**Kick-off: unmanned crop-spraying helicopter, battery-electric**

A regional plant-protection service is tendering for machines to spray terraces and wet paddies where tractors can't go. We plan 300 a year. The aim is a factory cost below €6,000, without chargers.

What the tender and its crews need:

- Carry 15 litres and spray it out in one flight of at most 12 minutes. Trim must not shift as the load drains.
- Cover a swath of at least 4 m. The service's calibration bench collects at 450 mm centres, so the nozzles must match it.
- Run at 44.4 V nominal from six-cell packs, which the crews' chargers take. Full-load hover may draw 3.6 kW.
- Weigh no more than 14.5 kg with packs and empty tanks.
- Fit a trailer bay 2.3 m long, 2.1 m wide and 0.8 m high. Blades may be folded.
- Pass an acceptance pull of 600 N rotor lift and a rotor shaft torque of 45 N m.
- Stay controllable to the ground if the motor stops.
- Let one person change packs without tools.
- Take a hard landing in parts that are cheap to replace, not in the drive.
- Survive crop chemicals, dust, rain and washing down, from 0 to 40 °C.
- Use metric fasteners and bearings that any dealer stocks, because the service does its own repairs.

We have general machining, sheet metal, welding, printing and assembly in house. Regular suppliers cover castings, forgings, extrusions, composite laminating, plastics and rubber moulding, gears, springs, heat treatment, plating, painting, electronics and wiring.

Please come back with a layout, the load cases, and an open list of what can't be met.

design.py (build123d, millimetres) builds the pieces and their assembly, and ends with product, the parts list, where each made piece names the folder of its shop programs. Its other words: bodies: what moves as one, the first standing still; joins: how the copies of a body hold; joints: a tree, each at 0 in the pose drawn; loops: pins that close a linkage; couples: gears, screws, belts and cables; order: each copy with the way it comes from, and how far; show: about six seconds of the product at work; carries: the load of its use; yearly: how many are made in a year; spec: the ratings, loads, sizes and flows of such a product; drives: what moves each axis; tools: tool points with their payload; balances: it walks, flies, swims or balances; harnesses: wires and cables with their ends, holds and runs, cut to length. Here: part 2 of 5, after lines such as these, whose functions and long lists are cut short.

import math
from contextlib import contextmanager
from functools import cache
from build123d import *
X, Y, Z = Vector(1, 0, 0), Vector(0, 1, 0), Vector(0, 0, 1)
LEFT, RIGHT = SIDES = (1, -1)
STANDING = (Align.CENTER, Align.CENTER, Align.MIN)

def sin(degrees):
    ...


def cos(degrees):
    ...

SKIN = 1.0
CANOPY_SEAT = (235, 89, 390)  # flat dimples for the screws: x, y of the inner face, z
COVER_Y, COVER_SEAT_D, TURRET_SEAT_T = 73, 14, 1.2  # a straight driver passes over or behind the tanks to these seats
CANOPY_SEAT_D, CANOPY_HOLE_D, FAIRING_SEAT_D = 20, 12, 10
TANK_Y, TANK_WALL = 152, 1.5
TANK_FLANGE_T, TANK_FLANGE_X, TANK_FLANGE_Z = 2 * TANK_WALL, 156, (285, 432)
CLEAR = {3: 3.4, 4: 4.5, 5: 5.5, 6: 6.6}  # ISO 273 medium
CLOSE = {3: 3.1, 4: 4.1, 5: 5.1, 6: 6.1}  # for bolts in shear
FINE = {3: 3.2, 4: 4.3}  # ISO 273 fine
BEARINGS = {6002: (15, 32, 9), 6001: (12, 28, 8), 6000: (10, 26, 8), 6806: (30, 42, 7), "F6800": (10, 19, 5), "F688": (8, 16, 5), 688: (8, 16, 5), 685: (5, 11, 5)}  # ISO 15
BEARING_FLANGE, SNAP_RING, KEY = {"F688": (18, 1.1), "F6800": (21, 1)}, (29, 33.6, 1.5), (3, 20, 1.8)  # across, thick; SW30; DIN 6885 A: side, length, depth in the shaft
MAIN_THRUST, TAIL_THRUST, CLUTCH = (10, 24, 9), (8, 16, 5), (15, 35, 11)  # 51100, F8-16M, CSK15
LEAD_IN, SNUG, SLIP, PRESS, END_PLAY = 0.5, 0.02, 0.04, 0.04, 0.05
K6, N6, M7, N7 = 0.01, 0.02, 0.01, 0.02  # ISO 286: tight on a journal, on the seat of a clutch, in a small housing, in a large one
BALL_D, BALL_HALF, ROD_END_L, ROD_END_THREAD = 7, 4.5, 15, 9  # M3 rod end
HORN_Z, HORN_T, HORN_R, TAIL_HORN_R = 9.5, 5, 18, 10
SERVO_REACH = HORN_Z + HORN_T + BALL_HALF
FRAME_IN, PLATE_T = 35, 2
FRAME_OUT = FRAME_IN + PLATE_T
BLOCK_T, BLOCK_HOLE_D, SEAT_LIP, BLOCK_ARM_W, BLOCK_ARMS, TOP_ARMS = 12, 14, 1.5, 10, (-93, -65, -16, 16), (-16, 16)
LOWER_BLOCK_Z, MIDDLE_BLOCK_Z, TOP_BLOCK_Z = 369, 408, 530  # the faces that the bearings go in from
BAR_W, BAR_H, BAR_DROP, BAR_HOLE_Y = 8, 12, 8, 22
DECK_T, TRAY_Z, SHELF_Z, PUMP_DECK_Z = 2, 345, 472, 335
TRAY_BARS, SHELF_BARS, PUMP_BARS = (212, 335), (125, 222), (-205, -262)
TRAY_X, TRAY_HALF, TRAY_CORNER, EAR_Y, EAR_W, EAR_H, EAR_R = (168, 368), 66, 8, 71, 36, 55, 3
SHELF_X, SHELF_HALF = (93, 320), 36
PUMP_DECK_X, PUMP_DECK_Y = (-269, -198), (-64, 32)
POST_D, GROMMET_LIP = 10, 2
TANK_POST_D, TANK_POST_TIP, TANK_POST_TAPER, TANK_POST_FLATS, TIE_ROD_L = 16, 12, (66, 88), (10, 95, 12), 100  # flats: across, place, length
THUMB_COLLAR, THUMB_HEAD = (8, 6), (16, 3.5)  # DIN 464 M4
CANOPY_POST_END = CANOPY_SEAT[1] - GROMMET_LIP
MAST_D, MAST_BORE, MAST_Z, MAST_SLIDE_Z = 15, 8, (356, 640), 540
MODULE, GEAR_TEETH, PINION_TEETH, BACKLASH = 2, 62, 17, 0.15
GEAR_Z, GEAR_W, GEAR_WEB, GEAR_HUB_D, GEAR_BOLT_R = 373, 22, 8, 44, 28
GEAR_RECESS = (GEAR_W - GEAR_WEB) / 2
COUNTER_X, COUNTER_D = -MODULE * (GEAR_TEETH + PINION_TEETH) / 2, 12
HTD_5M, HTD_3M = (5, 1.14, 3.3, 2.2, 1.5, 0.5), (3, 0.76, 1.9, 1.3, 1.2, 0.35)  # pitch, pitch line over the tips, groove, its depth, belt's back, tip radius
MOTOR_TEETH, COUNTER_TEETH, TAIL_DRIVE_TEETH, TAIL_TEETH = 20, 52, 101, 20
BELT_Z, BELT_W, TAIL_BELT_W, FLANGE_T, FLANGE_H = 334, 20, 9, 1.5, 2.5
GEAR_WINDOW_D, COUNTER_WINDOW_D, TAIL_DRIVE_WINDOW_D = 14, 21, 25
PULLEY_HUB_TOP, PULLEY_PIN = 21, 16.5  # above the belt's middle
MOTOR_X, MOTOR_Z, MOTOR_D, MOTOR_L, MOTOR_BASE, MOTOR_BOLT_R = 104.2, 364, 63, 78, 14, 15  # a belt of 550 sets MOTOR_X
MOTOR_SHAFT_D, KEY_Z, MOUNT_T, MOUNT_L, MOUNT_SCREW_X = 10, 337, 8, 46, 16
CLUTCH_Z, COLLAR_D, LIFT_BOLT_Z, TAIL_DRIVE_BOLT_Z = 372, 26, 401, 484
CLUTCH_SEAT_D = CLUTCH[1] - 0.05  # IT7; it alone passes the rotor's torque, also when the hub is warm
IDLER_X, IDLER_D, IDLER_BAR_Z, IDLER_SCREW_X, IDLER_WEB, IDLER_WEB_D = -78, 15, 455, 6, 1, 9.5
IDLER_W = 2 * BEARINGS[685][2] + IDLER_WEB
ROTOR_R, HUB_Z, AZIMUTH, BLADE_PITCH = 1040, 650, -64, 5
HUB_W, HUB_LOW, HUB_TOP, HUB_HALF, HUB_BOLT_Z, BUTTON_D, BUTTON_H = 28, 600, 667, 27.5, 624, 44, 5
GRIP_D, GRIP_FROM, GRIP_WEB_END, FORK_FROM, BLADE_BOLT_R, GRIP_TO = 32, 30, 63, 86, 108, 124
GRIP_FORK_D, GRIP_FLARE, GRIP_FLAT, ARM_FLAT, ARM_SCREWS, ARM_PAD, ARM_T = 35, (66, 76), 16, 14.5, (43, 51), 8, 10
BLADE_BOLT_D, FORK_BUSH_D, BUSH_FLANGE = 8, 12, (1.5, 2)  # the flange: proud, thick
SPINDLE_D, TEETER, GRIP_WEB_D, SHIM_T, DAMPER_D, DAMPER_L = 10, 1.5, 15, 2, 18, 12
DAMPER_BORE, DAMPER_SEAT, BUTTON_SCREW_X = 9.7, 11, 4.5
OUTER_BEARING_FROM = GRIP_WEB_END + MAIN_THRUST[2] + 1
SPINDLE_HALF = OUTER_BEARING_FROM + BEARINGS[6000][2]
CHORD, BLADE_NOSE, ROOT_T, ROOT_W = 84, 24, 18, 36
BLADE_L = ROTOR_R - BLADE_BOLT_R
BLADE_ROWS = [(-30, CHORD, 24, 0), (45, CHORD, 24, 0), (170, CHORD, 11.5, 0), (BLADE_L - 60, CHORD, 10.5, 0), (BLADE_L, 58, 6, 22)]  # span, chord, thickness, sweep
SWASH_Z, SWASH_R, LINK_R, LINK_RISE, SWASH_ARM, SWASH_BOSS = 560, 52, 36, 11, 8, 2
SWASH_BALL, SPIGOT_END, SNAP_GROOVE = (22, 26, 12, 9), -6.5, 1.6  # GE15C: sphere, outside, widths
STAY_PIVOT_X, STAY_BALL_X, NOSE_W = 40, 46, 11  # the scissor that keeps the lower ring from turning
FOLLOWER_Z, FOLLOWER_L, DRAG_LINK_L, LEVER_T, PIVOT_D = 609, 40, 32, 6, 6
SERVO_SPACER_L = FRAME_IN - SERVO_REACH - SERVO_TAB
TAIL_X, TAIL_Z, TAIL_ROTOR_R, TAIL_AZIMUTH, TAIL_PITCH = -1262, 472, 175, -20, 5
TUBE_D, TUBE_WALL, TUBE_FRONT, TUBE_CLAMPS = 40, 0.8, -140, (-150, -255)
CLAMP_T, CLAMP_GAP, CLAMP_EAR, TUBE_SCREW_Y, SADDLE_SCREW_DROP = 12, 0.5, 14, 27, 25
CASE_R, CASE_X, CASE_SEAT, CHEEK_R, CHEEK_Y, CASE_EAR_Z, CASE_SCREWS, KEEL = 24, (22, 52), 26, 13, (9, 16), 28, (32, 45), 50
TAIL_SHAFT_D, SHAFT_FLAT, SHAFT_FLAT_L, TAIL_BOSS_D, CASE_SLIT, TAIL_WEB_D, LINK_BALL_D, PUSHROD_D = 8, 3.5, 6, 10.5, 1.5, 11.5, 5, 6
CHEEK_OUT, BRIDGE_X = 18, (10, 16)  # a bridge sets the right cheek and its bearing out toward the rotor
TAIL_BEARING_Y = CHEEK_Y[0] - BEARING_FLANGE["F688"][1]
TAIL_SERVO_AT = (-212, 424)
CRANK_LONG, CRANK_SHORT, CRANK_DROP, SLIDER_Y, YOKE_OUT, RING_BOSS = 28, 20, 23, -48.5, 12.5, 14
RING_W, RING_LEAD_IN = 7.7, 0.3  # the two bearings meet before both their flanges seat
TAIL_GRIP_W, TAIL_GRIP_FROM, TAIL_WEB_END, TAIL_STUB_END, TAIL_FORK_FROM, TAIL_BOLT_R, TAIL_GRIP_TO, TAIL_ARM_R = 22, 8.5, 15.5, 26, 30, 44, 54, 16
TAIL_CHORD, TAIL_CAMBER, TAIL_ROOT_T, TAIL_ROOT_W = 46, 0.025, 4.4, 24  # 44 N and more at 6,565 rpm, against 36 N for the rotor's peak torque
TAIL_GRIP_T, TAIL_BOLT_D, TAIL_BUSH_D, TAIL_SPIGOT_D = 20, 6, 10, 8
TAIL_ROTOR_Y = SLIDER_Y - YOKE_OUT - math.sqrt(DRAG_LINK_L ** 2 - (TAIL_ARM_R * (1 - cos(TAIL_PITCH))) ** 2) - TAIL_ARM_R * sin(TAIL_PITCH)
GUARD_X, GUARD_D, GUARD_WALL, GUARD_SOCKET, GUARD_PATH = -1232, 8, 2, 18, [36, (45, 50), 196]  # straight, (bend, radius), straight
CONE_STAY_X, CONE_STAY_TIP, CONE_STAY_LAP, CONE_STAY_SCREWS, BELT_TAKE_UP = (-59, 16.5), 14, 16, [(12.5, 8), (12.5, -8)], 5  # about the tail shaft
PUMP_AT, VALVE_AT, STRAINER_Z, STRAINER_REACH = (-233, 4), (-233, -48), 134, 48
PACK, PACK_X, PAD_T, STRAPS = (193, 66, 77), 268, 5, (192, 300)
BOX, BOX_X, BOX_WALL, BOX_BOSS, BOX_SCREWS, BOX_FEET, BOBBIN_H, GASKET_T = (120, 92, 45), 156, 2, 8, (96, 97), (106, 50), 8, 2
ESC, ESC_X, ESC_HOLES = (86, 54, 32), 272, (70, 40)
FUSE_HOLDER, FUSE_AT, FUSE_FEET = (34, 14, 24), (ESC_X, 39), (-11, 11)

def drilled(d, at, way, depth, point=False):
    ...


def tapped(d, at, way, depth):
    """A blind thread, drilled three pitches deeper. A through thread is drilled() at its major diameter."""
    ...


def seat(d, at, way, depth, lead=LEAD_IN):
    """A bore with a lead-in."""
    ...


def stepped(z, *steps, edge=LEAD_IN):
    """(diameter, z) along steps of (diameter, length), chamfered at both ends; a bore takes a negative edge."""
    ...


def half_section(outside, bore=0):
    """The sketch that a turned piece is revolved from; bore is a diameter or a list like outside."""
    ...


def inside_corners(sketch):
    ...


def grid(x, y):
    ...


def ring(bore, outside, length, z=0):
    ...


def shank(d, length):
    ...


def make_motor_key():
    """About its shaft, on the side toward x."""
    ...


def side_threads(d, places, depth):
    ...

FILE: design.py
def make_cross_bar():
    with BuildPart() as bar:
        with BuildSketch():
            Rectangle(BAR_W, 2 * FRAME_IN)
        extrude(amount=-BAR_H)
        side_threads(3, [(0, -BAR_DROP)], 7)
        for side in SIDES:
            drilled(3, (0, side * BAR_HOLE_Y, 0), -Z, BAR_H)
    return bar.part


def post(d, length, thread=5):
    """A pillar tapped at both ends."""
    with BuildPart() as pillar:
        revolve(half_section(stepped(0, (d, length))))
        if length < 32:
            drilled(thread, (0, 0, 0), Z, length)
        else:
            tapped(thread, (0, 0, 0), Z, 11)
            tapped(thread, (0, 0, length), -Z, 11)
    return pillar.part


def make_frame_spacer():
    """A tie rod through it joins two tank posts, which are tightened against each other."""
    with BuildPart() as spacer:
        revolve(half_section(stepped(0, (TANK_POST_D, 2 * FRAME_IN), edge=0.3), stepped(0, (CLEAR[6], 2 * FRAME_IN), edge=-0.3)))
    return spacer.part


def tank_post_blank():
    length, (full, slim) = TANK_Y - TANK_FLANGE_T / 2 - FRAME_OUT, TANK_POST_TAPER
    with BuildPart() as blank:
        revolve(half_section([(TANK_POST_D - 0.6, 0), (TANK_POST_D, 0.3), (TANK_POST_D, full), (TANK_POST_TIP, slim), (TANK_POST_TIP, length - 0.3), (TANK_POST_TIP - 0.6, length)]))
        tapped(6, (0, 0, 0), Z, 15)
        tapped(5, (0, 0, length), -Z, 11)
    return blank.part


def make_tank_post():
    """Stiff enough that a full tank's bounce lies above the 43 Hz of the blades."""
    with BuildPart() as pillar:
        add(tank_post_blank())
        bolt_flats(*TANK_POST_FLATS)
    return pillar.part


def make_cover_post():
    return post(POST_D, COVER_Y - FRAME_OUT)


def make_canopy_post():
    return post(POST_D, CANOPY_POST_END - EAR_Y - DECK_T, 4)


def make_canopy_grommet():
    """Its tapered lip pushes through the canopy; the thumb screw squeezes its flange."""
    top = THUMB_COLLAR[1] - GROMMET_LIP + 0.7
    with BuildPart() as piece:
        revolve(half_section([(CANOPY_HOLE_D - 1, -GROMMET_LIP), (CANOPY_HOLE_D + 2, -0.5), (CANOPY_HOLE_D + 2, 0), (CANOPY_HOLE_D, 0), (CANOPY_HOLE_D, SKIN),
                              (THUMB_HEAD[0], SKIN), (THUMB_HEAD[0] - 1, top)], THUMB_COLLAR[0]))
    return piece.part


def make_thumb_screw():
    """Its collar seats on the post; the grommet that its head squeezes keeps it from shaking loose."""
    with BuildPart() as screw:
        revolve(half_section(shank(4, 6) + [(THUMB_COLLAR[0], 0)] + stepped(0, THUMB_COLLAR, THUMB_HEAD)[2:]))
        with BuildSketch(), PolarLocations(THUMB_HEAD[0] / 2 + 0.2, 24, 7.5):
            Circle(0.6)
        extrude(amount=THUMB_COLLAR[1] + THUMB_HEAD[1], mode=Mode.SUBTRACT)
    return screw.part


def make_pack_bumper():
    """Covers the screw in an ear of the tray and guides the pack."""
    with BuildPart() as bumper:
        revolve(half_section([(18, 0), (13, EAR_Y - PACK[1] - 0.5)]))
        drilled(8, (0, 0, 0), Z, 2.5)
    return bumper.part


def bar_holes(bars):
    return [(x, side * BAR_HOLE_Y) for x in bars for side in SIDES]


def tray_plan(hole):
    with BuildSketch() as plan:
        with Locations((sum(TRAY_X) / 2, 0)):
            RectangleRounded(TRAY_X[1] - TRAY_X[0], 2 * TRAY_HALF, TRAY_CORNER)
        with Locations((sum(TRAY_BARS) / 2, 0)), Locations(*grid(54, 58)):
            RectangleRounded(44, 44, TRAY_CORNER, mode=Mode.SUBTRACT)
        with Locations(*bar_holes(TRAY_BARS)):
            Circle(hole / 2, mode=Mode.SUBTRACT)
    return plan.sketch


def make_battery_tray():
    """Two bent-up ears keep the packs in line and carry the canopy posts."""
    x, _, z = CANOPY_SEAT
    with BuildPart() as tray:
        with BuildSketch(Plane.YZ.offset(x)):
            with Locations((0, EAR_H)):
                RectangleRounded(2 * (EAR_Y + DECK_T), 2 * EAR_H, EAR_R + DECK_T)
                RectangleRounded(2 * EAR_Y, 2 * (EAR_H - DECK_T), EAR_R, mode=Mode.SUBTRACT)
            Rectangle(4 * EAR_Y, 2 * EAR_H, mode=Mode.INTERSECT)
            Rectangle(2 * TRAY_HALF, 4 * DECK_T, mode=Mode.SUBTRACT)
        extrude(amount=EAR_W / 2, both=True)
        fillet(tray.edges().filter_by(Axis.Y).group_by(Axis.Z)[-1], TRAY_CORNER)
        extrude(tray_plan(CLEAR[3]), amount=DECK_T)
        for side in SIDES:
            drilled(CLEAR[5], (x, side * EAR_Y, z - TRAY_Z), Y * side, DECK_T)
    return tray.part


def make_battery_pad():
    with BuildPart() as pad:
        extrude(tray_plan(8), amount=PAD_T)
    return pad.part


FUSE_SCREWS = [(FUSE_AT[0] + x, FUSE_AT[1]) for x in FUSE_FEET]


def make_shelf():
    with BuildPart() as shelf:
        with BuildSketch():
            with Locations((sum(SHELF_X) / 2, 0)):
                RectangleRounded(SHELF_X[1] - SHELF_X[0], 2 * SHELF_HALF, 6)
            with Locations(FUSE_AT):
                RectangleRounded(FUSE_HOLDER[0] + 2, FUSE_HOLDER[1] + 2, 3)
            with Locations((BOX_X + 11, 0)):
                RectangleRounded(62, 44, 8, mode=Mode.SUBTRACT)
            holes = bar_holes(SHELF_BARS) + [(BOX_X + x, y) for x, y in grid(*BOX_FEET)] + [(ESC_X + x, y) for x, y in grid(*ESC_HOLES)]
            with Locations(*holes, *FUSE_SCREWS):
                Circle(CLEAR[3] / 2, mode=Mode.SUBTRACT)
        extrude(amount=DECK_T)
    return shelf.part


PUMP_FEET, VALVE_FEET = grid(24, 28), [(-8, 0), (8, 0)]
PUMP_DECK_SCREWS = [(PUMP_AT[0] + x, PUMP_AT[1] + y) for x, y in PUMP_FEET] + [(VALVE_AT[0] + x, VALVE_AT[1] + y) for x, y in VALVE_FEET]


def make_pump_deck():
    with BuildPart() as deck:
        with BuildSketch():
            with Locations((sum(PUMP_DECK_X) / 2, sum(PUMP_DECK_Y) / 2)):
                RectangleRounded(PUMP_DECK_X[1] - PUMP_DECK_X[0], PUMP_DECK_Y[1] - PUMP_DECK_Y[0], 6)
            with Locations(*bar_holes(PUMP_BARS), *PUMP_DECK_SCREWS):
                Circle(CLEAR[3] / 2, mode=Mode.SUBTRACT)
        extrude(amount=DECK_T)
    return deck.part


def make_servo_spacer():
    with BuildPart() as spacer:
        revolve(half_section(stepped(0, (6, SERVO_SPACER_L), edge=0.3), FINE[3]))
    return spacer.part


# ================================================================ main drive
def cross_hole(d, z, across, way=X):
    drilled(d, Vector(0, 0, z) - way * (across / 2), way, across)


def mast_blank(d=MAST_D):
    """At its height in the product."""
    with BuildPart() as blank:
        revolve(half_section(stepped(MAST_Z[0], (d, MAST_Z[1] - MAST_Z[0]), edge=0.8 + (d - MAST_D) / 2), MAST_BORE))
        revolve(half_section([(MAST_D + N6, CLUTCH_Z), (MAST_D + N6, LIFT_COLLAR_Z)], MAST_D - 1))
    return blank.part


def make_mast():
    with BuildPart() as mast:
        add(mast_blank())
        add(ring(MAST_D - SLIP, MAST_D + 1, MAST_Z[1] - MAST_SLIDE_Z, MAST_SLIDE_Z), mode=Mode.SUBTRACT)  # the swash ball slides here
        for d, z in ((CLOSE[4], LIFT_BOLT_Z), (CLOSE[4], TAIL_DRIVE_BOLT_Z), (CLOSE[5], HUB_BOLT_Z)):
            cross_hole(d, z, MAST_D + 2)
    return mast.part


def bolt_flats(across, z, high):
    with Locations((across / 2 + 5, 0, z), (-across / 2 - 5, 0, z)):
        Box(10, 20, high, mode=Mode.SUBTRACT)


LIFT_COLLAR_Z = CLUTCH_Z + 2 * CLUTCH[2]


def lift_collar_blank():
    length = MIDDLE_BLOCK_Z - LIFT_COLLAR_Z
    with BuildPart() as blank:
        revolve(half_section(stepped(0, (20, 3), (COLLAR_D, length - 5), (20, 2), edge=0.3), stepped(0, (MAST_D + SNUG, length), edge=-LEAD_IN)))
    return blank.part


def make_lift_collar():
    """Passes the rotor's lift from its cross bolt to the inner ring of the middle bearing."""
    with BuildPart() as collar:
        add(lift_collar_blank())
        bolt_flats(COLLAR_D - 3, 7, 20)
        cross_hole(CLOSE[4], LIFT_BOLT_Z - LIFT_COLLAR_Z, COLLAR_D)
    return collar.part


def top_collar_blank():
    with BuildPart() as blank:
        revolve(half_section(stepped(0, (20, 1), (COLLAR_D, 8), edge=0.3), stepped(0, (MAST_D + SNUG, 9), edge=-LEAD_IN)))
    return blank.part


def make_top_collar():
    with BuildPart() as collar:
        add(top_collar_blank())
        cross_hole(4, 5, COLLAR_D + 2, Y)
    return collar.part


def make_clutch_spacer():
    with BuildPart() as spacer:
        revolve(half_section(stepped(0, (20, CLUTCH_Z - LOWER_BLOCK_Z), edge=0.3), MAST_D + 0.1))
    return spacer.part


def gear_hub_blank():
    """Holds the two sprag clutches against a lip; z = 0 is their underside."""
    flange = GEAR_Z + GEAR_RECESS - CLUTCH_Z
    with BuildPart() as blank:
        revolve(half_section(stepped(0, (66, flange), (GEAR_HUB_D - SLIP, 2 * CLUTCH[2] + 1.5 - flange)), stepped(0, (CLUTCH_SEAT_D, 2 * CLUTCH[2]), (31, 1.5), edge=-LEAD_IN)))
    return blank.part


def make_gear_hub():
    with BuildPart() as hub:
        add(gear_hub_blank())
        with PolarLocations(GEAR_BOLT_R, 6):
            Cylinder(2, GEAR_W, align=STANDING, mode=Mode.SUBTRACT)
    return hub.part


def gear_outline(teeth):
    """Involute teeth of 20 degrees, the first along x."""
    pitch_r = MODULE * teeth / 2
    base, root, tip = pitch_r * cos(20), pitch_r - 1.25 * MODULE, pitch_r + MODULE
    involute = lambda r: math.sqrt((r / base) ** 2 - 1) - math.acos(base / r)
    half = lambda r: math.degrees((math.pi * MODULE / 2 - BACKLASH) / (2 * pitch_r) + involute(pitch_r) - involute(max(r, base)))
    start = max(base, root)
    radii = [start + (tip - start) * (k / 4) ** 1.5 for k in range(5)]
    with BuildSketch() as outline:
        with BuildLine():
            edges = []
            for k in range(teeth):
                at = lambda r, side, tooth=k: Vector(r, 0).rotate(Axis.Z, 360 * tooth / teeth + side * half(r))
                for side in SIDES:
                    edges.append(Edge.make_spline([at(r, side) for r in radii]))
                    if root < base:
                        edges.append(Edge.make_line(at(root, side), at(base, side)))
                edges.append(Edge.make_three_point_arc(at(tip, -1), at(tip, 0), at(tip, 1)))
                edges.append(Edge.make_three_point_arc(at(root, 1), at(root, 0, k + 0.5), at(root, -1, k + 1)))
            add(edges)
        make_face()
    return outline.sketch


def main_gear_blank():
    with BuildPart() as blank:
        rim = MODULE * GEAR_TEETH - 20
        revolve(half_section(stepped(0, (MODULE * (GEAR_TEETH + 2), GEAR_W), edge=0), stepped(0, (rim, GEAR_RECESS), (GEAR_HUB_D, GEAR_WEB), (rim, GEAR_RECESS), edge=-LEAD_IN)))
    return blank.part


def make_main_gear():
    with BuildPart() as gear:
        add(main_gear_blank())
        extrude(gear_outline(GEAR_TEETH), amount=GEAR_W, dir=Z, mode=Mode.INTERSECT)
        with PolarLocations(GEAR_BOLT_R, 6):
            Cylinder(CLEAR[4] / 2, GEAR_W, align=STANDING, mode=Mode.SUBTRACT)
        with PolarLocations(41, 6, 30):
            Cylinder(GEAR_WINDOW_D / 2, GEAR_W, align=STANDING, mode=Mode.SUBTRACT)
    return gear.part


PINION_Z, PINION_W = GEAR_Z - 1, GEAR_W + 2


def countershaft_blank(journal=COUNTER_D + K6):
    """At its height in the product."""
    low = BELT_Z - PULLEY_HUB_TOP - 2
    with BuildPart() as blank:
        revolve(half_section(stepped(low, (journal, LOWER_BLOCK_Z - low), (16, PINION_Z - LOWER_BLOCK_Z), (MODULE * (PINION_TEETH + 2), PINION_W),
                                     (16, MIDDLE_BLOCK_Z - PINION_Z - PINION_W), (journal, BEARINGS[6001][2]), edge=LEAD_IN + (journal - COUNTER_D) / 2)))
    return blank.part


def make_countershaft():
    with BuildPart() as shaft:
        add(countershaft_blank())
        with BuildSketch(Plane.XY.offset(PINION_Z)):
            Circle(MODULE * PINION_TEETH)
            add(gear_outline(PINION_TEETH), mode=Mode.SUBTRACT)
        extrude(amount=PINION_W, mode=Mode.SUBTRACT)
        cross_hole(CLOSE[4], BELT_Z - PULLEY_PIN, COUNTER_D + 2)
    return shaft.part


def tip_d(teeth, belt):
    return teeth * belt[0] / math.pi - belt[1]


def pulley_blank(teeth, belt, width, bore, below, above, stock):
    """About the middle of its belt: steps below, a flange, the toothed drum, steps above."""
    d = tip_d(teeth, belt)
    steps = [*below, (round(d) + 2 * FLANGE_H, FLANGE_T), (round(d) + 2 * FLANGE_H if stock else d, width + 1), *above]
    low = -(width + 1) / 2 - FLANGE_T - sum(length for _, length in below)
    with BuildPart() as blank:
        revolve(half_section(list(dict.fromkeys(stepped(low, *steps, edge=0.3))), stepped(low, (bore + SNUG, sum(length for _, length in steps)), edge=-0.3)))
    return blank.part


def groove_circle(teeth, belt):
    return tip_d(teeth, belt) / 2 - belt[3] + belt[2] / 2


def tip_centres(teeth, belt):
    """Of the two tip radii beside the groove that lies on x."""
    groove, tip, apart = groove_circle(teeth, belt), tip_d(teeth, belt) / 2 - belt[5], belt[2] / 2 + belt[5]
    angle = math.degrees(math.acos((groove ** 2 + tip ** 2 - apart ** 2) / (2 * groove * tip)))
    return [Vector(tip, 0).rotate(Axis.Z, side * angle) for side in SIDES]


def pulley_grooves(teeth, belt, width):
    """ISO 13050, profile H: a round bottom that opens without undercut into the radii of the tips."""
    middle, radius, centres = Vector(groove_circle(teeth, belt), 0), belt[5], tip_centres(teeth, belt)
    flanks = [centre + (middle - centre).normalized() * radius for centre in centres]
    lands = [centre + centre.normalized() * radius for centre in centres]
    with BuildSketch() as groove:
        with BuildLine():
            ThreePointArc(flanks[0], middle - X * (belt[2] / 2), flanks[1])
            for side, flank, land in zip(SIDES, flanks, lands):
                RadiusArc(flank, land, -side * radius)
            Polyline(lands[0], lands[0] + X, lands[1] + X, lands[1])
        make_face()
    with BuildSketch() as grooves, PolarLocations(0, teeth):
        add(groove.sketch)
    extrude(grooves.sketch, amount=(width + 1) / 2, both=True, mode=Mode.SUBTRACT)


KEYWAY_TO = MOTOR_SHAFT_D / 2 + 1.4  # DIN 6885
PULLEY_HUB_L, TAIL_DRIVE_HUB_L = PULLEY_HUB_TOP - (BELT_W + 1) / 2, 13


def motor_pulley_blank(stock=False):
    return pulley_blank(MOTOR_TEETH, HTD_5M, BELT_W, MOTOR_SHAFT_D, [], [(20, PULLEY_HUB_L)], stock)


def make_motor_pulley():
    with BuildPart() as pulley:
        add(motor_pulley_blank())
        pulley_grooves(MOTOR_TEETH, HTD_5M, BELT_W)
        drilled(4, (0, 0, PULLEY_PIN), Y, 11)
        Box(KEYWAY_TO, KEY[0], 3 * BELT_W, align=(Align.MIN, Align.CENTER, Align.CENTER), mode=Mode.SUBTRACT)
    return pulley.part


def counter_pulley_blank(stock=False):
    return pulley_blank(COUNTER_TEETH, HTD_5M, BELT_W, COUNTER_D, [], [(COLLAR_D, PULLEY_HUB_L)], stock)


def make_counter_pulley():
    with BuildPart() as pulley:
        add(counter_pulley_blank())
        pulley_grooves(COUNTER_TEETH, HTD_5M, BELT_W)
        with PolarLocations(25, 6):
            Cylinder(COUNTER_WINDOW_D / 2, 2 * BELT_W, mode=Mode.SUBTRACT)
        bolt_flats(COLLAR_D - 3, PULLEY_HUB_TOP, 2 * PULLEY_HUB_L)
        cross_hole(CLOSE[4], PULLEY_PIN, COLLAR_D)
    return pulley.part


def tail_drive_pulley_blank(stock=False):
    return pulley_blank(TAIL_DRIVE_TEETH, HTD_3M, TAIL_BELT_W, MAST_D, [], [(COLLAR_D, TAIL_DRIVE_HUB_L)], stock)


def make_tail_drive_pulley():
    with BuildPart() as pulley:
        add(tail_drive_pulley_blank())
        pulley_grooves(TAIL_DRIVE_TEETH, HTD_3M, TAIL_BELT_W)
        with PolarLocations(30, 6):
            Cylinder(TAIL_DRIVE_WINDOW_D / 2, 2 * TAIL_BELT_W, mode=Mode.SUBTRACT)
        bolt_flats(COLLAR_D - 3, (TAIL_BELT_W + 1) / 2 + 10, 20)
        cross_hole(CLOSE[4], TAIL_DRIVE_BOLT_Z - TAIL_Z, COLLAR_D)
    return pulley.part


def make_motor_belt():
    """About the countershaft; its back only, without the teeth that lie in the grooves"""
    span, large, small = MOTOR_X - COUNTER_X, tip_d(COUNTER_TEETH, HTD_5M) / 2, tip_d(MOTOR_TEETH, HTD_5M) / 2
    lean = math.degrees(math.asin((large - small) / span))
    with BuildPart() as belt:
        with BuildSketch():
            for more, mode in ((HTD_5M[4], Mode.ADD), (0.03, Mode.SUBTRACT)):
                a, b = [[(x + (r + more) * sin(lean), side * (r + more) * cos(lean)) for side in SIDES] for x, r in ((0, large), (span, small))]
                with BuildLine():
                    ThreePointArc(a[0], (-large - more, 0), a[1])
                    Line(a[1], b[1])
                    ThreePointArc(b[1], (span + small + more, 0), b[0])
                    Line(b[0], a[0])
                make_face(mode=mode)
        extrude(amount=BELT_W / 2, both=True)
    return belt.part


BELT_RUN = tip_d(TAIL_TEETH, HTD_3M) / 2 + 0.03
IDLER_Y = BELT_RUN + HTD_3M[4] + 0.03 + IDLER_D / 2


def make_tail_belt():
    """Round the mast pulley, in between the idlers, a quarter twist down the tube (the right run goes on top), and round the tail pulley; its back only"""
    back, large = HTD_3M[4], tip_d(TAIL_DRIVE_TEETH, HTD_3M) / 2 + 0.03
    idler, wrap = Vector(IDLER_X, IDLER_Y), IDLER_Y - BELT_RUN
    leaves = math.degrees(math.atan2(IDLER_Y, IDLER_X) - math.acos((large + wrap) / idler.length))
    out = Vector(cos(leaves), sin(leaves))
    with BuildPart() as belt:
        with BuildSketch():
            with BuildLine():
                for more in (0, back):
                    arc = CenterArc((0, 0), large + more, 0, leaves)
                    run = Line(arc @ 1, idler - out * (wrap - more))
                    TangentArc(run @ 1, (IDLER_X, BELT_RUN + more), tangent=run % 1)
                Line((large, 0), (large + back, 0))
                Line((IDLER_X, BELT_RUN), (IDLER_X, BELT_RUN + back))
            make_face()
            mirror(about=Plane.XZ)
        extrude(amount=TAIL_BELT_W / 2, both=True)
        for side in SIDES:
            for k in range(9):
                part, middle = k / 8, side * (BELT_RUN + back / 2)
                with BuildSketch(Plane.YZ.offset(IDLER_X + part * (TAIL_X - IDLER_X))), Locations((middle * (1 - part), -middle * part)):
                    Rectangle(back, TAIL_BELT_W, rotation=-90 * part)
            loft()
        with BuildSketch(Plane.XZ), Locations((TAIL_X, 0)):
            Circle(BELT_RUN + back)
            Circle(BELT_RUN, mode=Mode.SUBTRACT)
            Rectangle(40, 40, align=(Align.MIN, Align.CENTER), mode=Mode.SUBTRACT)
        extrude(amount=TAIL_BELT_W / 2, both=True)
    return belt.part


def make_idler():
    """Its flange keeps the belt down on the flange of the mast's pulley; the web between its bearings takes that thrust."""
    _, race, width = BEARINGS[685]
    with BuildPart() as idler:
        revolve(half_section(stepped(0, (IDLER_D, IDLER_W - IDLER_WEB / 2), (IDLER_D + 4, FLANGE_T), edge=0.3),
                             stepped(0, (race - M7, width), (IDLER_WEB_D, IDLER_WEB), (race - M7, width + FLANGE_T - IDLER_WEB / 2), edge=-0.3)))
    return idler.part


def make_idler_bar():
    top = TAIL_Z - IDLER_W / 2 - IDLER_BAR_Z
    with BuildPart() as bar:
        Box(20, 2 * FRAME_IN, 8)
        with BuildSketch(), Locations((0, IDLER_Y), (0, -IDLER_Y)):
            Circle(5)
        extrude(amount=top - 1)
        with BuildSketch(), Locations((0, IDLER_Y), (0, -IDLER_Y)):
            Circle(3.5)
        extrude(amount=top)
        for side in SIDES:
            drilled(5, (0, side * IDLER_Y, top), -Z, top + 4)
        drilled(BLOCK_HOLE_D, (0, 0, 4), -Z, 8)
        side_threads(3, [(s * IDLER_SCREW_X, 0) for s in SIDES], 7)
    return bar.part


def make_motor_stator():
    with BuildPart() as stator:
        revolve(half_section([(48, 0), (MOTOR_D, 4), (MOTOR_D, MOTOR_BASE), (53, MOTOR_BASE), (53, MOTOR_L - 8)], MOTOR_SHAFT_D + 0.1))
        with PolarLocations(MOTOR_BOLT_R, 4, 45):
            Cylinder(2, 10, align=STANDING, mode=Mode.SUBTRACT)
    return stator.part


def make_motor_rotor():
    reach, key = MOTOR_Z - BELT_Z + BELT_W / 2, make_motor_key()
    with BuildPart() as rotor:
        revolve(half_section([(MOTOR_SHAFT_D, -reach), (MOTOR_SHAFT_D, MOTOR_L - 7.9), (54, MOTOR_L - 7.9), (54, MOTOR_BASE + 1), (MOTOR_D, MOTOR_BASE + 1),
                              (MOTOR_D, MOTOR_L - 4), (MOTOR_D - 10, MOTOR_L)]))
        with Locations((0, 0, MOTOR_L)), PolarLocations(18, 6):
            Cylinder(5, 20, mode=Mode.SUBTRACT)
        with Locations((0, 0, KEY_Z - MOTOR_Z)):
            add(key, mode=Mode.SUBTRACT)
    return rotor.part


# ================================================================ rotor head
def make_rotor_hub():
    """About the spindle, which lies along x."""
    with BuildPart() as hub:
        with Locations((0, 0, HUB_LOW - HUB_Z)):
            Box(HUB_W, HUB_W, HUB_TOP - HUB_LOW, align=STANDING)
        with BuildSketch(Plane.YZ):
            Circle(HUB_W / 2 - 0.5)
        extrude(amount=HUB_HALF, both=True)
        chamfer(hub.edges().filter_by(Axis.X).group_by(Axis.Z)[-1], 5)
        drilled(SPINDLE_D + 2 * TEETER, (-HUB_HALF, 0, 0), X, 2 * HUB_HALF)
        for side in SIDES:
            seat(DAMPER_D, (side * HUB_HALF, 0, 0), X * -side, DAMPER_SEAT)
        seat(MAST_D - SLIP + SNUG, (0, 0, HUB_LOW - HUB_Z), Z, MAST_Z[1] - HUB_LOW)
        cross_hole(CLOSE[5], HUB_BOLT_Z - HUB_Z, HUB_W)
        cross_hole(3, FOLLOWER_Z - HUB_Z, HUB_W, Y)
        for side in SIDES:
            drilled(3, (side * BUTTON_SCREW_X, 0, 0), Z, HUB_TOP - HUB_Z)
    return hub.part


def head_button_blank():
    with BuildPart() as blank:
        revolve(half_section([(16, 0), (18, 2), (BUTTON_D - 1, 2), (BUTTON_D, 2.5), (BUTTON_D, 3.5), (BUTTON_D - 14, BUTTON_H)]))
    return blank.part


def make_head_button():
    """A palm on it stops the rotor after landing; two screws keep that from undoing it."""
    with BuildPart() as button:
        add(head_button_blank())
        for side in SIDES:
            drilled(CLEAR[3], (side * BUTTON_SCREW_X, 0, 0), Z, BUTTON_H)
    return button.part


def make_spindle(d=SPINDLE_D):
    with BuildPart() as spindle:
        revolve(half_section(stepped(-SPINDLE_HALF, (d, 2 * SPINDLE_HALF), edge=LEAD_IN + (d - SPINDLE_D) / 2)))
        for end in SIDES:
            tapped(6, (0, 0, end * SPINDLE_HALF), Z * -end, 16)
    return spindle.part


def make_damper():
    with BuildPart() as damper:
        revolve(half_section([(DAMPER_D - 1.6, 0), (DAMPER_D, 0.8), (DAMPER_D, DAMPER_L)], DAMPER_BORE))
    return damper.part


def make_head_shim():
    """Its small face bears on an inner ring only."""
    with BuildPart() as shim:
        revolve(half_section(stepped(0, (16, SHIM_T / 2), (13.5, SHIM_T / 2), edge=0), SPINDLE_D + 0.1))
    return shim.part


def main_grip_blank():
    """Along z, measured from the mast; x points to the leading edge."""
    _, race, width = BEARINGS[6000]
    room = MAIN_THRUST[1] + 0.3
    with BuildPart() as blank:
        revolve(half_section([(GRIP_D - 2, GRIP_FROM), (GRIP_D, GRIP_FROM + 2), (GRIP_D, GRIP_FLARE[0]), (GRIP_FORK_D, GRIP_FLARE[1]), (GRIP_FORK_D, GRIP_TO - 6), (GRIP_FORK_D - 4, GRIP_TO)],
                             [(race + 1, GRIP_FROM), (race - M7, GRIP_FROM + LEAD_IN), (race - M7, GRIP_FROM + width), (GRIP_WEB_D, GRIP_FROM + width),
                              (GRIP_WEB_D, GRIP_WEB_END), (room, GRIP_WEB_END), (room, OUTER_BEARING_FROM - 2), (race, OUTER_BEARING_FROM - 1),
                              (race, SPINDLE_HALF + 1), (race + 0.3, SPINDLE_HALF + 2), (race + 0.3, GRIP_TO)]))
        drilled(race - 3, (0, 0, GRIP_FROM + width), Z, 0.5)  # the web touches the outer ring only
    return blank.part


def make_main_grip():
    with BuildPart() as grip:
        add(main_grip_blank())
        with BuildSketch(Plane.YZ), Locations((0, GRIP_TO)):
            RectangleRounded(ROOT_T + 0.1, 2 * (GRIP_TO - FORK_FROM), 4.5)
            with Locations((GRIP_FLAT + 5, 0), (-GRIP_FLAT - 5, 0)):
                RectangleRounded(10, 2 * (GRIP_TO - BLADE_BOLT_R + 13), 4.5)
        extrude(amount=GRIP_D, both=True, mode=Mode.SUBTRACT)
        with Locations((ARM_FLAT + 2, 0, GRIP_FROM)):
            Box(4, GRIP_D, 2 * (ARM_SCREWS[1] + 5.2 - GRIP_FROM), mode=Mode.SUBTRACT)
        cross_hole(FORK_BUSH_D, BLADE_BOLT_R, GRIP_FORK_D, Y)
        for z in ARM_SCREWS:
            drilled(3, (0, 0, z), X, ARM_FLAT)
    return grip.part


def fork_bush(bolt_d, hole, length, *spigot):
    """z = 0 is the underside of its flange, and z runs toward the blade."""
    proud, thick = BUSH_FLANGE
    steps = [(hole + 2 * proud, thick), (hole - SNUG, length), *spigot]
    with BuildPart() as bush:
        revolve(half_section(stepped(-thick, *steps, edge=0.3), [(bolt_d + 0.6, -thick), (bolt_d, 0.3 - thick), (bolt_d, sum(step[1] for step in steps[1:]))]))
    return bush.part


def make_main_fork_bush():
    """Reaches through a cheek and across the grip's bore to the root, so that the bolt clamps a solid stack and only its plain shoulder is in shear."""
    return fork_bush(BLADE_BOLT_D, FORK_BUSH_D, GRIP_FLAT - ROOT_T / 2)


def make_pitch_arm():
    """x along the blade from the mast, y to the leading edge."""
    face, pad, end = LINK_R - BALL_HALF, ARM_FLAT + ARM_PAD, ARM_SCREWS[1] + 5
    with BuildPart() as arm:
        with BuildSketch() as outline:
            Polygon((end, ARM_FLAT), (end, pad), (34, pad), (14, face), (-5, face), (-5, face - 7), (10, face - 7), (32, ARM_FLAT), align=None)
            fillet(inside_corners(outline), 8)
        extrude(amount=ARM_T / 2, both=True)
        drilled(3, (0, face, 0), -Y, 7)
        for x in ARM_SCREWS:
            drilled(FINE[3], (x, pad, 0), -Y, ARM_PAD)
    return arm.part


def aerofoil(span, nose, chord, thickness, camber=0, edge=0.8):
    """A NACA four-digit section across x, its leading edge at y = nose; the camber is highest at 40 % of the chord."""
    stations = [(k / 10) ** 2 for k in range(11)]
    half = [(nose + chord * u, camber * chord * (1 - ((u - 0.4) / (0.4 if u < 0.4 else 0.6)) ** 2),
             5 * thickness * (0.2969 * math.sqrt(u) - 0.126 * u - 0.3516 * u ** 2 + 0.2843 * u ** 3 - 0.1036 * u ** 4) + edge / 2 * u) for u in stations]
    upper, lower = [[Vector(span, y, mean + side * z) for y, mean, z in half[::-side]] for side in SIDES]
    return Face(Wire([*(Edge.make_spline(face, parameters=list(range(len(half)))) for face in (upper, lower)), Edge.make_line(lower[-1], upper[0])]))


def blade_section(row):
    span, chord, thickness, sweep = row
    return aerofoil(span, sweep - BLADE_NOSE, chord, thickness)

def make_main_blade():
    """x along the span from the bolt, the leading edge toward -y. Its spar is looped round a steel bush in the root; it is drawn as one solid"""
    cuff, full, back = BLADE_ROWS[1][0] - 3, BLADE_ROWS[2][0] - 5, ROOT_W / 2
    with BuildPart() as blade:
        loft([blade_section(row) for row in BLADE_ROWS], ruled=True)
        with BuildSketch() as plan:
            Polygon((-back, -ROOT_W / 2), (cuff, -ROOT_W / 2), (full, -BLADE_NOSE - 6), (BLADE_L + 5, -BLADE_NOSE - 6), (BLADE_L + 5, CHORD - BLADE_NOSE + 3),
                    (full, CHORD - BLADE_NOSE + 3), (cuff, ROOT_W / 2), (-back, ROOT_W / 2), align=None)
            fillet(plan.vertices().group_by(Axis.X)[0], ROOT_W / 2 - 1)
        extrude(amount=ROOT_T / 2, both=True, mode=Mode.INTERSECT)
        Cylinder(BLADE_BOLT_D / 2, ROOT_T, mode=Mode.SUBTRACT)
    return blade.part


# ================================================================ swashplate and links
def make_swash_ball():
    sphere, _, width, _ = SWASH_BALL
    with BuildPart() as ball:
        Sphere(sphere / 2)
        Cylinder(sphere, width, mode=Mode.INTERSECT)
        Cylinder(MAST_D / 2, width, mode=Mode.SUBTRACT)
    return ball.part


def make_swash_ball_seat():
    sphere, outside, _, width = SWASH_BALL
    with BuildPart() as race:
        Cylinder(outside / 2, width)
        Sphere(sphere / 2 + 0.04, mode=Mode.SUBTRACT)
    return race.part


def star(hub_r, arms):
    """A hub with arms of (angle, reach)."""
    with BuildSketch() as outline:
        Circle(hub_r)
        for angle, reach in arms:
            with PolarLocations(reach / 2, 1, angle):
                Rectangle(reach, SWASH_ARM)
        fillet(inside_corners(outline), 4.5)
    return outline.sketch


def make_upper_swash_ring():
    bore, _, width = BEARINGS[6806]
    _, ball, _, ball_w = SWASH_BALL
    with BuildPart() as upper:
        revolve(half_section([(bore - 1, SPIGOT_END), (bore + K6, SPIGOT_END + LEAD_IN), (bore + K6, width / 2), (bore + 3, width / 2), (bore + 3, LINK_RISE + SWASH_ARM / 2 + SWASH_BOSS)]))
        add(ring(*SNAP_RING[:2], SNAP_GROOVE, -width / 2 - SNAP_GROOVE), mode=Mode.SUBTRACT)
        extrude(Pos(0, 0, LINK_RISE) * star(bore / 2 + 2, [(a, LINK_R - BALL_HALF) for a in range(0, 360, 90)]), amount=SWASH_ARM / 2, both=True)
        seat(ball - PRESS, (0, 0, SPIGOT_END), Z, LINK_RISE + ball_w / 2 - SPIGOT_END)  # the ball lies in the plane of the four arms
        drilled(ball - 2, (0, 0, 0), Z, 2 * LINK_RISE)
        for way in (X, Y, -X, -Y):
            tapped(3, way * (LINK_R - BALL_HALF) + Z * LINK_RISE, -way, 7)
    return upper.part


SERVO_ANGLES, KEEPER_R = (60, -60, 180), 24.5


def make_lower_swash_ring():
    _, race, width = BEARINGS[6806]
    with BuildPart() as lower:
        extrude(Pos(0, 0, width / 2) * star(race / 2 + 4, [(0, STAY_BALL_X + 4.5)] + [(a, SWASH_R - BALL_HALF) for a in SERVO_ANGLES]), amount=-width - 1.5)
        seat(race - N7, (0, 0, width / 2), -Z, width)
        drilled(race - 3, (0, 0, 0), -Z, width)
        drilled(3, (STAY_BALL_X, -SWASH_ARM / 2, 0), Y, SWASH_ARM)
        for angle in SERVO_ANGLES:
            way = X.rotate(Axis.Z, angle)
            tapped(3, way * (SWASH_R - BALL_HALF), -way, 7)
            drilled(3, way * KEEPER_R + Z * width, -Z, 2 * width)
    return lower.part


def make_follower_arm():
    """Lies beside the hub; its boss reaches back to the link in the hub's middle plane."""
    boss = HUB_W / 2 - LEVER_T / 2
    with BuildPart() as arm:
        with BuildSketch():
            SlotCenterPoint((FOLLOWER_L / 2, 0), (FOLLOWER_L, 0), 10)
        extrude(amount=LEVER_T)
        with BuildSketch(), Locations((FOLLOWER_L, 0)):
            Circle(4.5)
        extrude(amount=-boss)
        drilled(PIVOT_D, (0, 0, 0), Z, LEVER_T)
        tapped(3, (FOLLOWER_L, 0, -boss), Z, 7)
    return arm.part


def make_drag_link():
    """Hinged at its eye; a rod end is locked against its other end. Three serve the swashplate, two set the tail pitch."""
    length = DRAG_LINK_L - ROD_END_L
    with BuildPart() as link:
        with BuildSketch() as outline:
            Circle(5)
            Rectangle(length, LEVER_T, align=(Align.MIN, Align.CENTER))
            fillet(inside_corners(outline), 4.5)
        extrude(amount=LEVER_T / 2, both=True)
        drilled(PIVOT_D, (0, 0, -LEVER_T / 2), Z, LEVER_T)
        tapped(3, (length, 0, 0), -X, 7)
    return link.part


PIVOT_L = LEVER_T + 2 * END_PLAY


def make_pivot_bush():
    """Clamped by its screw; the lever turns on it, under its flange."""
    with BuildPart() as bush:
        revolve(half_section(stepped(0, (PIVOT_D - SLIP, PIVOT_L), (8, 1), edge=0.3), CLOSE[3]))
    return bush.part


def threaded_rod(d, length):
    with BuildPart() as rod:
        Cylinder(d / 2, length, align=(Align.CENTER, Align.CENTER, Align.MAX))
    return rod.part


# ================================================================ tail
def make_tail_tube():
    """Along x, at its stations in the product, but with its axis at z = 0."""
    with BuildPart() as tube:
        with BuildSketch(Plane.YZ.offset(TAIL_X + CASE_SEAT)):
            Circle(TUBE_D / 2)
            Circle(TUBE_D / 2 - TUBE_WALL, mode=Mode.SUBTRACT)
        extrude(amount=TUBE_FRONT - TAIL_X - CASE_SEAT)
        drilled(FINE[3], (TUBE_CLAMPS[0], 0, 0), Z, TUBE_D)  # for the pin; the belt is tightened by sliding the tail case aft
    return tube.part


def make_tube_saddle():
    with BuildPart() as saddle:
        with BuildSketch(Plane.YZ):
            with Locations((0, -CLAMP_GAP)):
                Rectangle(2 * FRAME_IN, SADDLE_SCREW_DROP + 4.5, align=(Align.CENTER, Align.MAX))
            Circle(TUBE_D / 2, mode=Mode.SUBTRACT)
        extrude(amount=CLAMP_T / 2, both=True)
        side_threads(4, [(0, -SADDLE_SCREW_DROP)], 9.5)
        for side in SIDES:
            tapped(4, (0, side * TUBE_SCREW_Y, -CLAMP_GAP), -Z, 12)
    return saddle.part


def make_tube_cap():
    with BuildPart() as cap:
        with BuildSketch(Plane.YZ) as outline:
            Polygon((-32, CLAMP_GAP), (32, CLAMP_GAP), (32, CLAMP_EAR), (21, CLAMP_EAR), (10, TUBE_D / 2 + 6), (-10, TUBE_D / 2 + 6), (-21, CLAMP_EAR), (-32, CLAMP_EAR), align=None)
            fillet(inside_corners(outline), 4.5)
            Circle(TUBE_D / 2, mode=Mode.SUBTRACT)
        extrude(amount=CLAMP_T / 2, both=True)
        for side in SIDES:
            drilled(CLEAR[4], (0, side * TUBE_SCREW_Y, 0), Z, CLAMP_EAR)
        drilled(3, (0, 0, 0), Z, TUBE_D)
    return cap.part


def make_tail_case():
    """About the tail shaft: a slit sleeve on the tube, two cheeks, a keel for the guard and an outrigger for the bellcrank."""
    back, front = CASE_X
    race = BEARINGS["F688"][1] - M7
    with BuildPart() as case:
        with BuildSketch(Plane.YZ.offset(back)) as sleeve:
            Circle(CASE_R)
            Rectangle(14, CASE_EAR_Z + 3.5, align=(Align.CENTER, Align.MIN))
            fillet(inside_corners(sleeve), 4.5)
        extrude(amount=front - back)
        with BuildSketch(Plane.YZ.offset(back)) as keel:
            Circle(CASE_R)
            Polygon((8, 0), (-18, 0), (-18, -CRANK_DROP), (SLIDER_Y - 5, -CRANK_DROP), (SLIDER_Y - 5, -CRANK_DROP - 6), (-8, -CRANK_DROP - 6), (-8, -KEEL), (8, -KEEL), align=None)
            fillet(inside_corners(keel), 4.5)
        extrude(amount=2 * (GUARD_X - TAIL_X - back))
        with BuildSketch(Plane.XZ):
            Circle(CHEEK_R)
            Rectangle(back, 2 * CHEEK_R, align=(Align.MIN, Align.CENTER))
        extrude(amount=CHEEK_Y[1], both=True)
        with BuildSketch(Plane.XZ):  # the right cheek on its bridge
            Circle(CHEEK_R)
            Rectangle(BRIDGE_X[1], 2 * CHEEK_R, align=(Align.MIN, Align.CENTER))
        extrude(amount=CHEEK_Y[1] + CHEEK_OUT)
        with BuildSketch(Plane.YZ.offset(back)):  # the bridge's root
            Circle(CASE_R)
            Rectangle(CASE_R, 2 * CHEEK_R, align=(Align.MAX, Align.CENTER), mode=Mode.INTERSECT)
        extrude(amount=BRIDGE_X[1] - back)
        Box(2 * back, 2 * CHEEK_Y[0], 2 * CASE_R, mode=Mode.SUBTRACT)
        with Locations((BRIDGE_X[0], 0, 0)):
            Box(2 * CHEEK_R, CHEEK_Y[0] + CHEEK_OUT, 2 * CHEEK_R, align=(Align.MAX, Align.MAX, Align.CENTER), mode=Mode.SUBTRACT)
        seat(TUBE_D, (front, 0, 0), -X, front - CASE_SEAT)
        with BuildSketch(Plane.YZ.offset(back)):  # the belt's way
            RectangleRounded(2 * CHEEK_Y[0] - 2, 30, 4.5)
        extrude(amount=CASE_SEAT - back, mode=Mode.SUBTRACT)
        with Locations((back, 0, 0)):
            Box(front - back, CASE_SLIT, 2 * CASE_R, align=(Align.MIN, Align.CENTER, Align.MIN), mode=Mode.SUBTRACT)
        drilled(race, (0, CHEEK_Y[1], 0), -Y, 2 * CHEEK_Y[1] + CHEEK_OUT)
        for x in CASE_SCREWS:
            drilled(CLEAR[3], (x, 0, CASE_EAR_Z), Y, 7)
            drilled(3, (x, 0, CASE_EAR_Z), -Y, 7)
        drilled(GUARD_D + 0.1, (GUARD_X - TAIL_X, 0, -KEEL), Z, GUARD_SOCKET, point=True)
        drilled(4, (GUARD_X - TAIL_X, 0, 6 - KEEL), Y, 8)
        drilled(3, (CRANK_LONG, SLIDER_Y, -CRANK_DROP), -Z, 6)
        for x, z in CONE_STAY_SCREWS:
            drilled(3, (x, 0, z), Y, CHEEK_Y[1])
    return case.part


TAIL_SHAFT_Z = (1 - CHEEK_Y[1], round(-TAIL_ROTOR_Y) + 8)


def tail_shaft_blank(d=TAIL_SHAFT_D):
    """z is measured to the right from the centre plane."""
    with BuildPart() as blank:
        revolve(half_section(stepped(TAIL_SHAFT_Z[0], (d, TAIL_SHAFT_Z[1] - TAIL_SHAFT_Z[0]), edge=LEAD_IN + (d - TAIL_SHAFT_D) / 2)))
    return blank.part


def make_tail_shaft():
    with BuildPart() as shaft:
        add(tail_shaft_blank())
        with Locations((0, SHAFT_FLAT + 1, 0), (0, SHAFT_FLAT + 1, -TAIL_ROTOR_Y)):
            Box(TAIL_SHAFT_D, 2, SHAFT_FLAT_L, mode=Mode.SUBTRACT)
    return shaft.part


TAIL_DRUM_END, TAIL_FLANGE_Z = (TAIL_BELT_W + 1) / 2, 5.8


def tail_pulley_blank(stock=False):
    boss = TAIL_BEARING_Y - TAIL_DRUM_END - FLANGE_T
    return pulley_blank(TAIL_TEETH, HTD_3M, TAIL_BELT_W, TAIL_SHAFT_D, [(TAIL_BOSS_D, boss)], [(15, TAIL_FLANGE_Z - TAIL_DRUM_END)], stock)


def make_tail_pulley():
    with BuildPart() as pulley:
        add(tail_pulley_blank())
        pulley_grooves(TAIL_TEETH, HTD_3M, TAIL_BELT_W)
        drilled(4, (0, 0, 0), Y, 14)
    return pulley.part


def make_tail_flange():
    """Captive on the shaft between the pulley and the inner ring of the right bearing."""
    across, boss = round(tip_d(TAIL_TEETH, HTD_3M)) + 2 * FLANGE_H, TAIL_BEARING_Y + CHEEK_OUT - TAIL_FLANGE_Z - FLANGE_T - 3 * END_PLAY
    with BuildPart() as flange:
        revolve(half_section(stepped(0, (across, FLANGE_T), (TAIL_BOSS_D, boss), edge=0), TAIL_SHAFT_D + 0.1))
    return flange.part


def tail_hub_blank():
    """The feathering axis is z."""
    stub = BEARINGS[688][0], TAIL_STUB_END - TAIL_GRIP_FROM
    with BuildPart() as blank:
        revolve(half_section(stepped(-TAIL_STUB_END, stub, (TAIL_BOSS_D, 1), (15, 2 * TAIL_GRIP_FROM - 2), (TAIL_BOSS_D, 1), stub, edge=0.3)))
        for end in SIDES:
            tapped(4, (0, 0, end * TAIL_STUB_END), Z * -end, 10.5)
    return blank.part


def make_tail_hub():
    with BuildPart() as hub:
        add(tail_hub_blank())
        cross_hole(TAIL_SHAFT_D + SNUG, 0, 20, Y)
        drilled(4, (0, 0, 0), -X, 10)
    return hub.part


def make_tail_grip():
    """Along z, measured from the shaft; its arm and the leading edge lie toward x."""
    _, race, width = BEARINGS[688]
    with BuildPart() as grip:
        with BuildSketch(Plane.XY.offset(TAIL_GRIP_FROM)):
            RectangleRounded(TAIL_GRIP_T, TAIL_GRIP_W, 4.5)
        extrude(amount=TAIL_GRIP_TO - TAIL_GRIP_FROM)
        with BuildSketch(Plane.XY.offset(TAIL_GRIP_FROM)) as arm:
            RectangleRounded(TAIL_GRIP_T, TAIL_GRIP_W, 4.5)
            SlotCenterPoint((TAIL_ARM_R / 2, 0), (TAIL_ARM_R, 0), 7.5)
            fillet(inside_corners(arm), 2.7)
        extrude(amount=LEVER_T)
        seat(race - M7, (0, 0, TAIL_GRIP_FROM), Z, width, 0.3)
        drilled(race, (0, 0, TAIL_WEB_END), Z, TAIL_GRIP_TO)
        drilled(TAIL_WEB_D, (0, 0, 0), Z, TAIL_GRIP_TO)
        with Locations((0, 0, TAIL_FORK_FROM)):
            Box(2 * TAIL_GRIP_W, TAIL_ROOT_T + 0.1, TAIL_GRIP_TO, align=STANDING, mode=Mode.SUBTRACT)
        cross_hole(TAIL_BUSH_D, TAIL_BOLT_R, TAIL_GRIP_W, Y)
        drilled(3, (TAIL_ARM_R, 0, TAIL_GRIP_FROM), Z, LEVER_T)
    return grip.part


def make_tail_fork_bush():
    """The spigots of two meet inside the blade's root: the bolt clamps metal only, and the blade lags on them."""
    spigot = (TAIL_ROOT_T + 0.1) / 2
    return fork_bush(TAIL_BOLT_D, TAIL_BUSH_D, TAIL_GRIP_W / 2 - spigot, (TAIL_SPIGOT_D, spigot))


TAIL_BLADE_L = TAIL_ROTOR_R - TAIL_BOLT_R
TAIL_BLADE_ROWS = [(11, -9, 20, 3.8, 0), (34, -13, TAIL_CHORD, 3.9, TAIL_CAMBER), (TAIL_BLADE_L - 14, -13, TAIL_CHORD, 3.4, TAIL_CAMBER),
                   (TAIL_BLADE_L, -6, TAIL_CHORD - 10, 2.4, TAIL_CAMBER)]  # span, nose, chord, thickness, camber


def make_tail_blade():
    """x along the span from the bolt, the leading edge toward -y; it pulls toward z."""
    with BuildPart() as blade:
        loft([aerofoil(*row) for row in TAIL_BLADE_ROWS], ruled=True)
        with BuildSketch():
            SlotCenterPoint((5, 0), (10, 0), TAIL_ROOT_W)
        extrude(amount=TAIL_ROOT_T / 2, both=True, taper=3)
        Cylinder(TAIL_SPIGOT_D / 2 + 0.1, TAIL_ROOT_T, mode=Mode.SUBTRACT)
    return blade.part


def make_slider_sleeve():
    """z = 0 is where its two bearings meet."""
    bore, _, width = BEARINGS["F6800"]
    with BuildPart() as sleeve:
        length = width + YOKE_OUT + 4
        revolve(half_section(stepped(-width - 1.5, (12.5, 1.5), (bore + K6, length), edge=0.2), stepped(-width - 1.5, (TAIL_SHAFT_D + 0.05, length + 1.5), edge=-0.2)))
    return sleeve.part


def make_pitch_ring():
    """Captive between the flanges of two bearings; it lies against the inboard one, which takes the blades' steady pull."""
    _, race, width = BEARINGS["F6800"]
    inboard = BEARING_FLANGE["F6800"][1] - width
    with BuildPart() as collar:
        with BuildSketch(Plane.XY.offset(inboard)) as outline:
            Circle(race / 2 + 2)
            Rectangle(RING_BOSS, 7, align=(Align.MIN, Align.CENTER))
            fillet(inside_corners(outline), 3.2)
        extrude(amount=RING_W)
        for z, way in ((inboard, Z), (inboard + RING_W, -Z)):
            seat(race - N7, (0, 0, z), way, RING_W, RING_LEAD_IN)
        drilled(3, (0, 0, 0), X, RING_BOSS)
    return collar.part


RING_BALL_R = CRANK_DROP - END_PLAY - LEVER_T / 2


def make_link_ball():
    with BuildPart() as ball:
        revolve(half_section([(3, -4), (3, 0), (5, 0), (5, 1.5), (2.6, 2.2), (2.6, 5)]))
        with Locations((0, 0, RING_BALL_R - RING_BOSS)):
            Sphere(LINK_BALL_D / 2 - 0.03)
    return ball.part


TAIL_LINK_SPAN = TAIL_GRIP_FROM - BALL_HALF
YOKE_FACE = TAIL_LINK_SPAN - LEVER_T / 2 - END_PLAY


def make_pitch_yoke():
    """Pressed on the sleeve against its bearings; the blades lie along x."""
    bore, _, width = BEARINGS["F6800"]
    with BuildPart() as yoke:
        with BuildSketch(Plane.XY.offset(YOKE_OUT)) as outline:
            Circle(7)
            with PolarLocations(0, 2), Locations((YOKE_FACE, 0)):
                Rectangle(LEVER_T, TAIL_ARM_R + 4, align=(Align.MAX, Align.MIN))
            fillet(inside_corners(outline), 3.2)
        extrude(amount=4, both=True)
        with Locations((0, 0, width)):
            Cylinder(6.4, YOKE_OUT - width, align=STANDING)
        seat(bore - PRESS, (0, 0, width), Z, YOKE_OUT + 4, 0.3)
        for side in SIDES:
            drilled(3, (side * YOKE_FACE, side * TAIL_ARM_R, YOKE_OUT), X * -side, LEVER_T)
    return yoke.part


def make_bellcrank():
    with BuildPart() as crank:
        with BuildSketch() as outline:
            SlotCenterPoint((-CRANK_LONG / 2, 0), (-CRANK_LONG, 0), 9)
            SlotCenterPoint((0, CRANK_SHORT / 2), (0, CRANK_SHORT), 8)
            Circle(5.5)
            fillet(inside_corners(outline), 4.5)
        extrude(amount=LEVER_T)
        for d, at in ((PIVOT_D, (0, 0, 0)), (LINK_BALL_D, (-CRANK_LONG, 0, 0)), (3, (0, CRANK_SHORT, 0))):  # pivot, socket of the link ball, M3
            drilled(d, at, Z, LEVER_T)
    return crank.part


PUSHROD_FROM = Vector(TAIL_SERVO_AT[0], SERVO_REACH - FRAME_OUT, TAIL_SERVO_AT[1] + TAIL_HORN_R)
PUSHROD_TO = Vector(TAIL_X + CRANK_LONG, SLIDER_Y + CRANK_SHORT, TAIL_Z - CRANK_DROP + END_PLAY + LEVER_T + BALL_HALF)
PUSHROD_L = math.floor((PUSHROD_TO - PUSHROD_FROM).length - 2 * ROD_END_L)


def make_pushrod():
    with BuildPart() as rod:
        Cylinder(PUSHROD_D / 2, PUSHROD_L)
        for end in SIDES:
            tapped(3, (0, 0, end * PUSHROD_L / 2), Z * -end, 7)
    return rod.part


def pushrod_eye(x):
    """Where the pushrod passes a station, from the middle of the tube."""
    rod = PUSHROD_FROM + (PUSHROD_TO - PUSHROD_FROM) * ((x - PUSHROD_FROM.X) / (PUSHROD_TO.X - PUSHROD_FROM.X))
    return Vector(rod.Y, rod.Z - TAIL_Z)
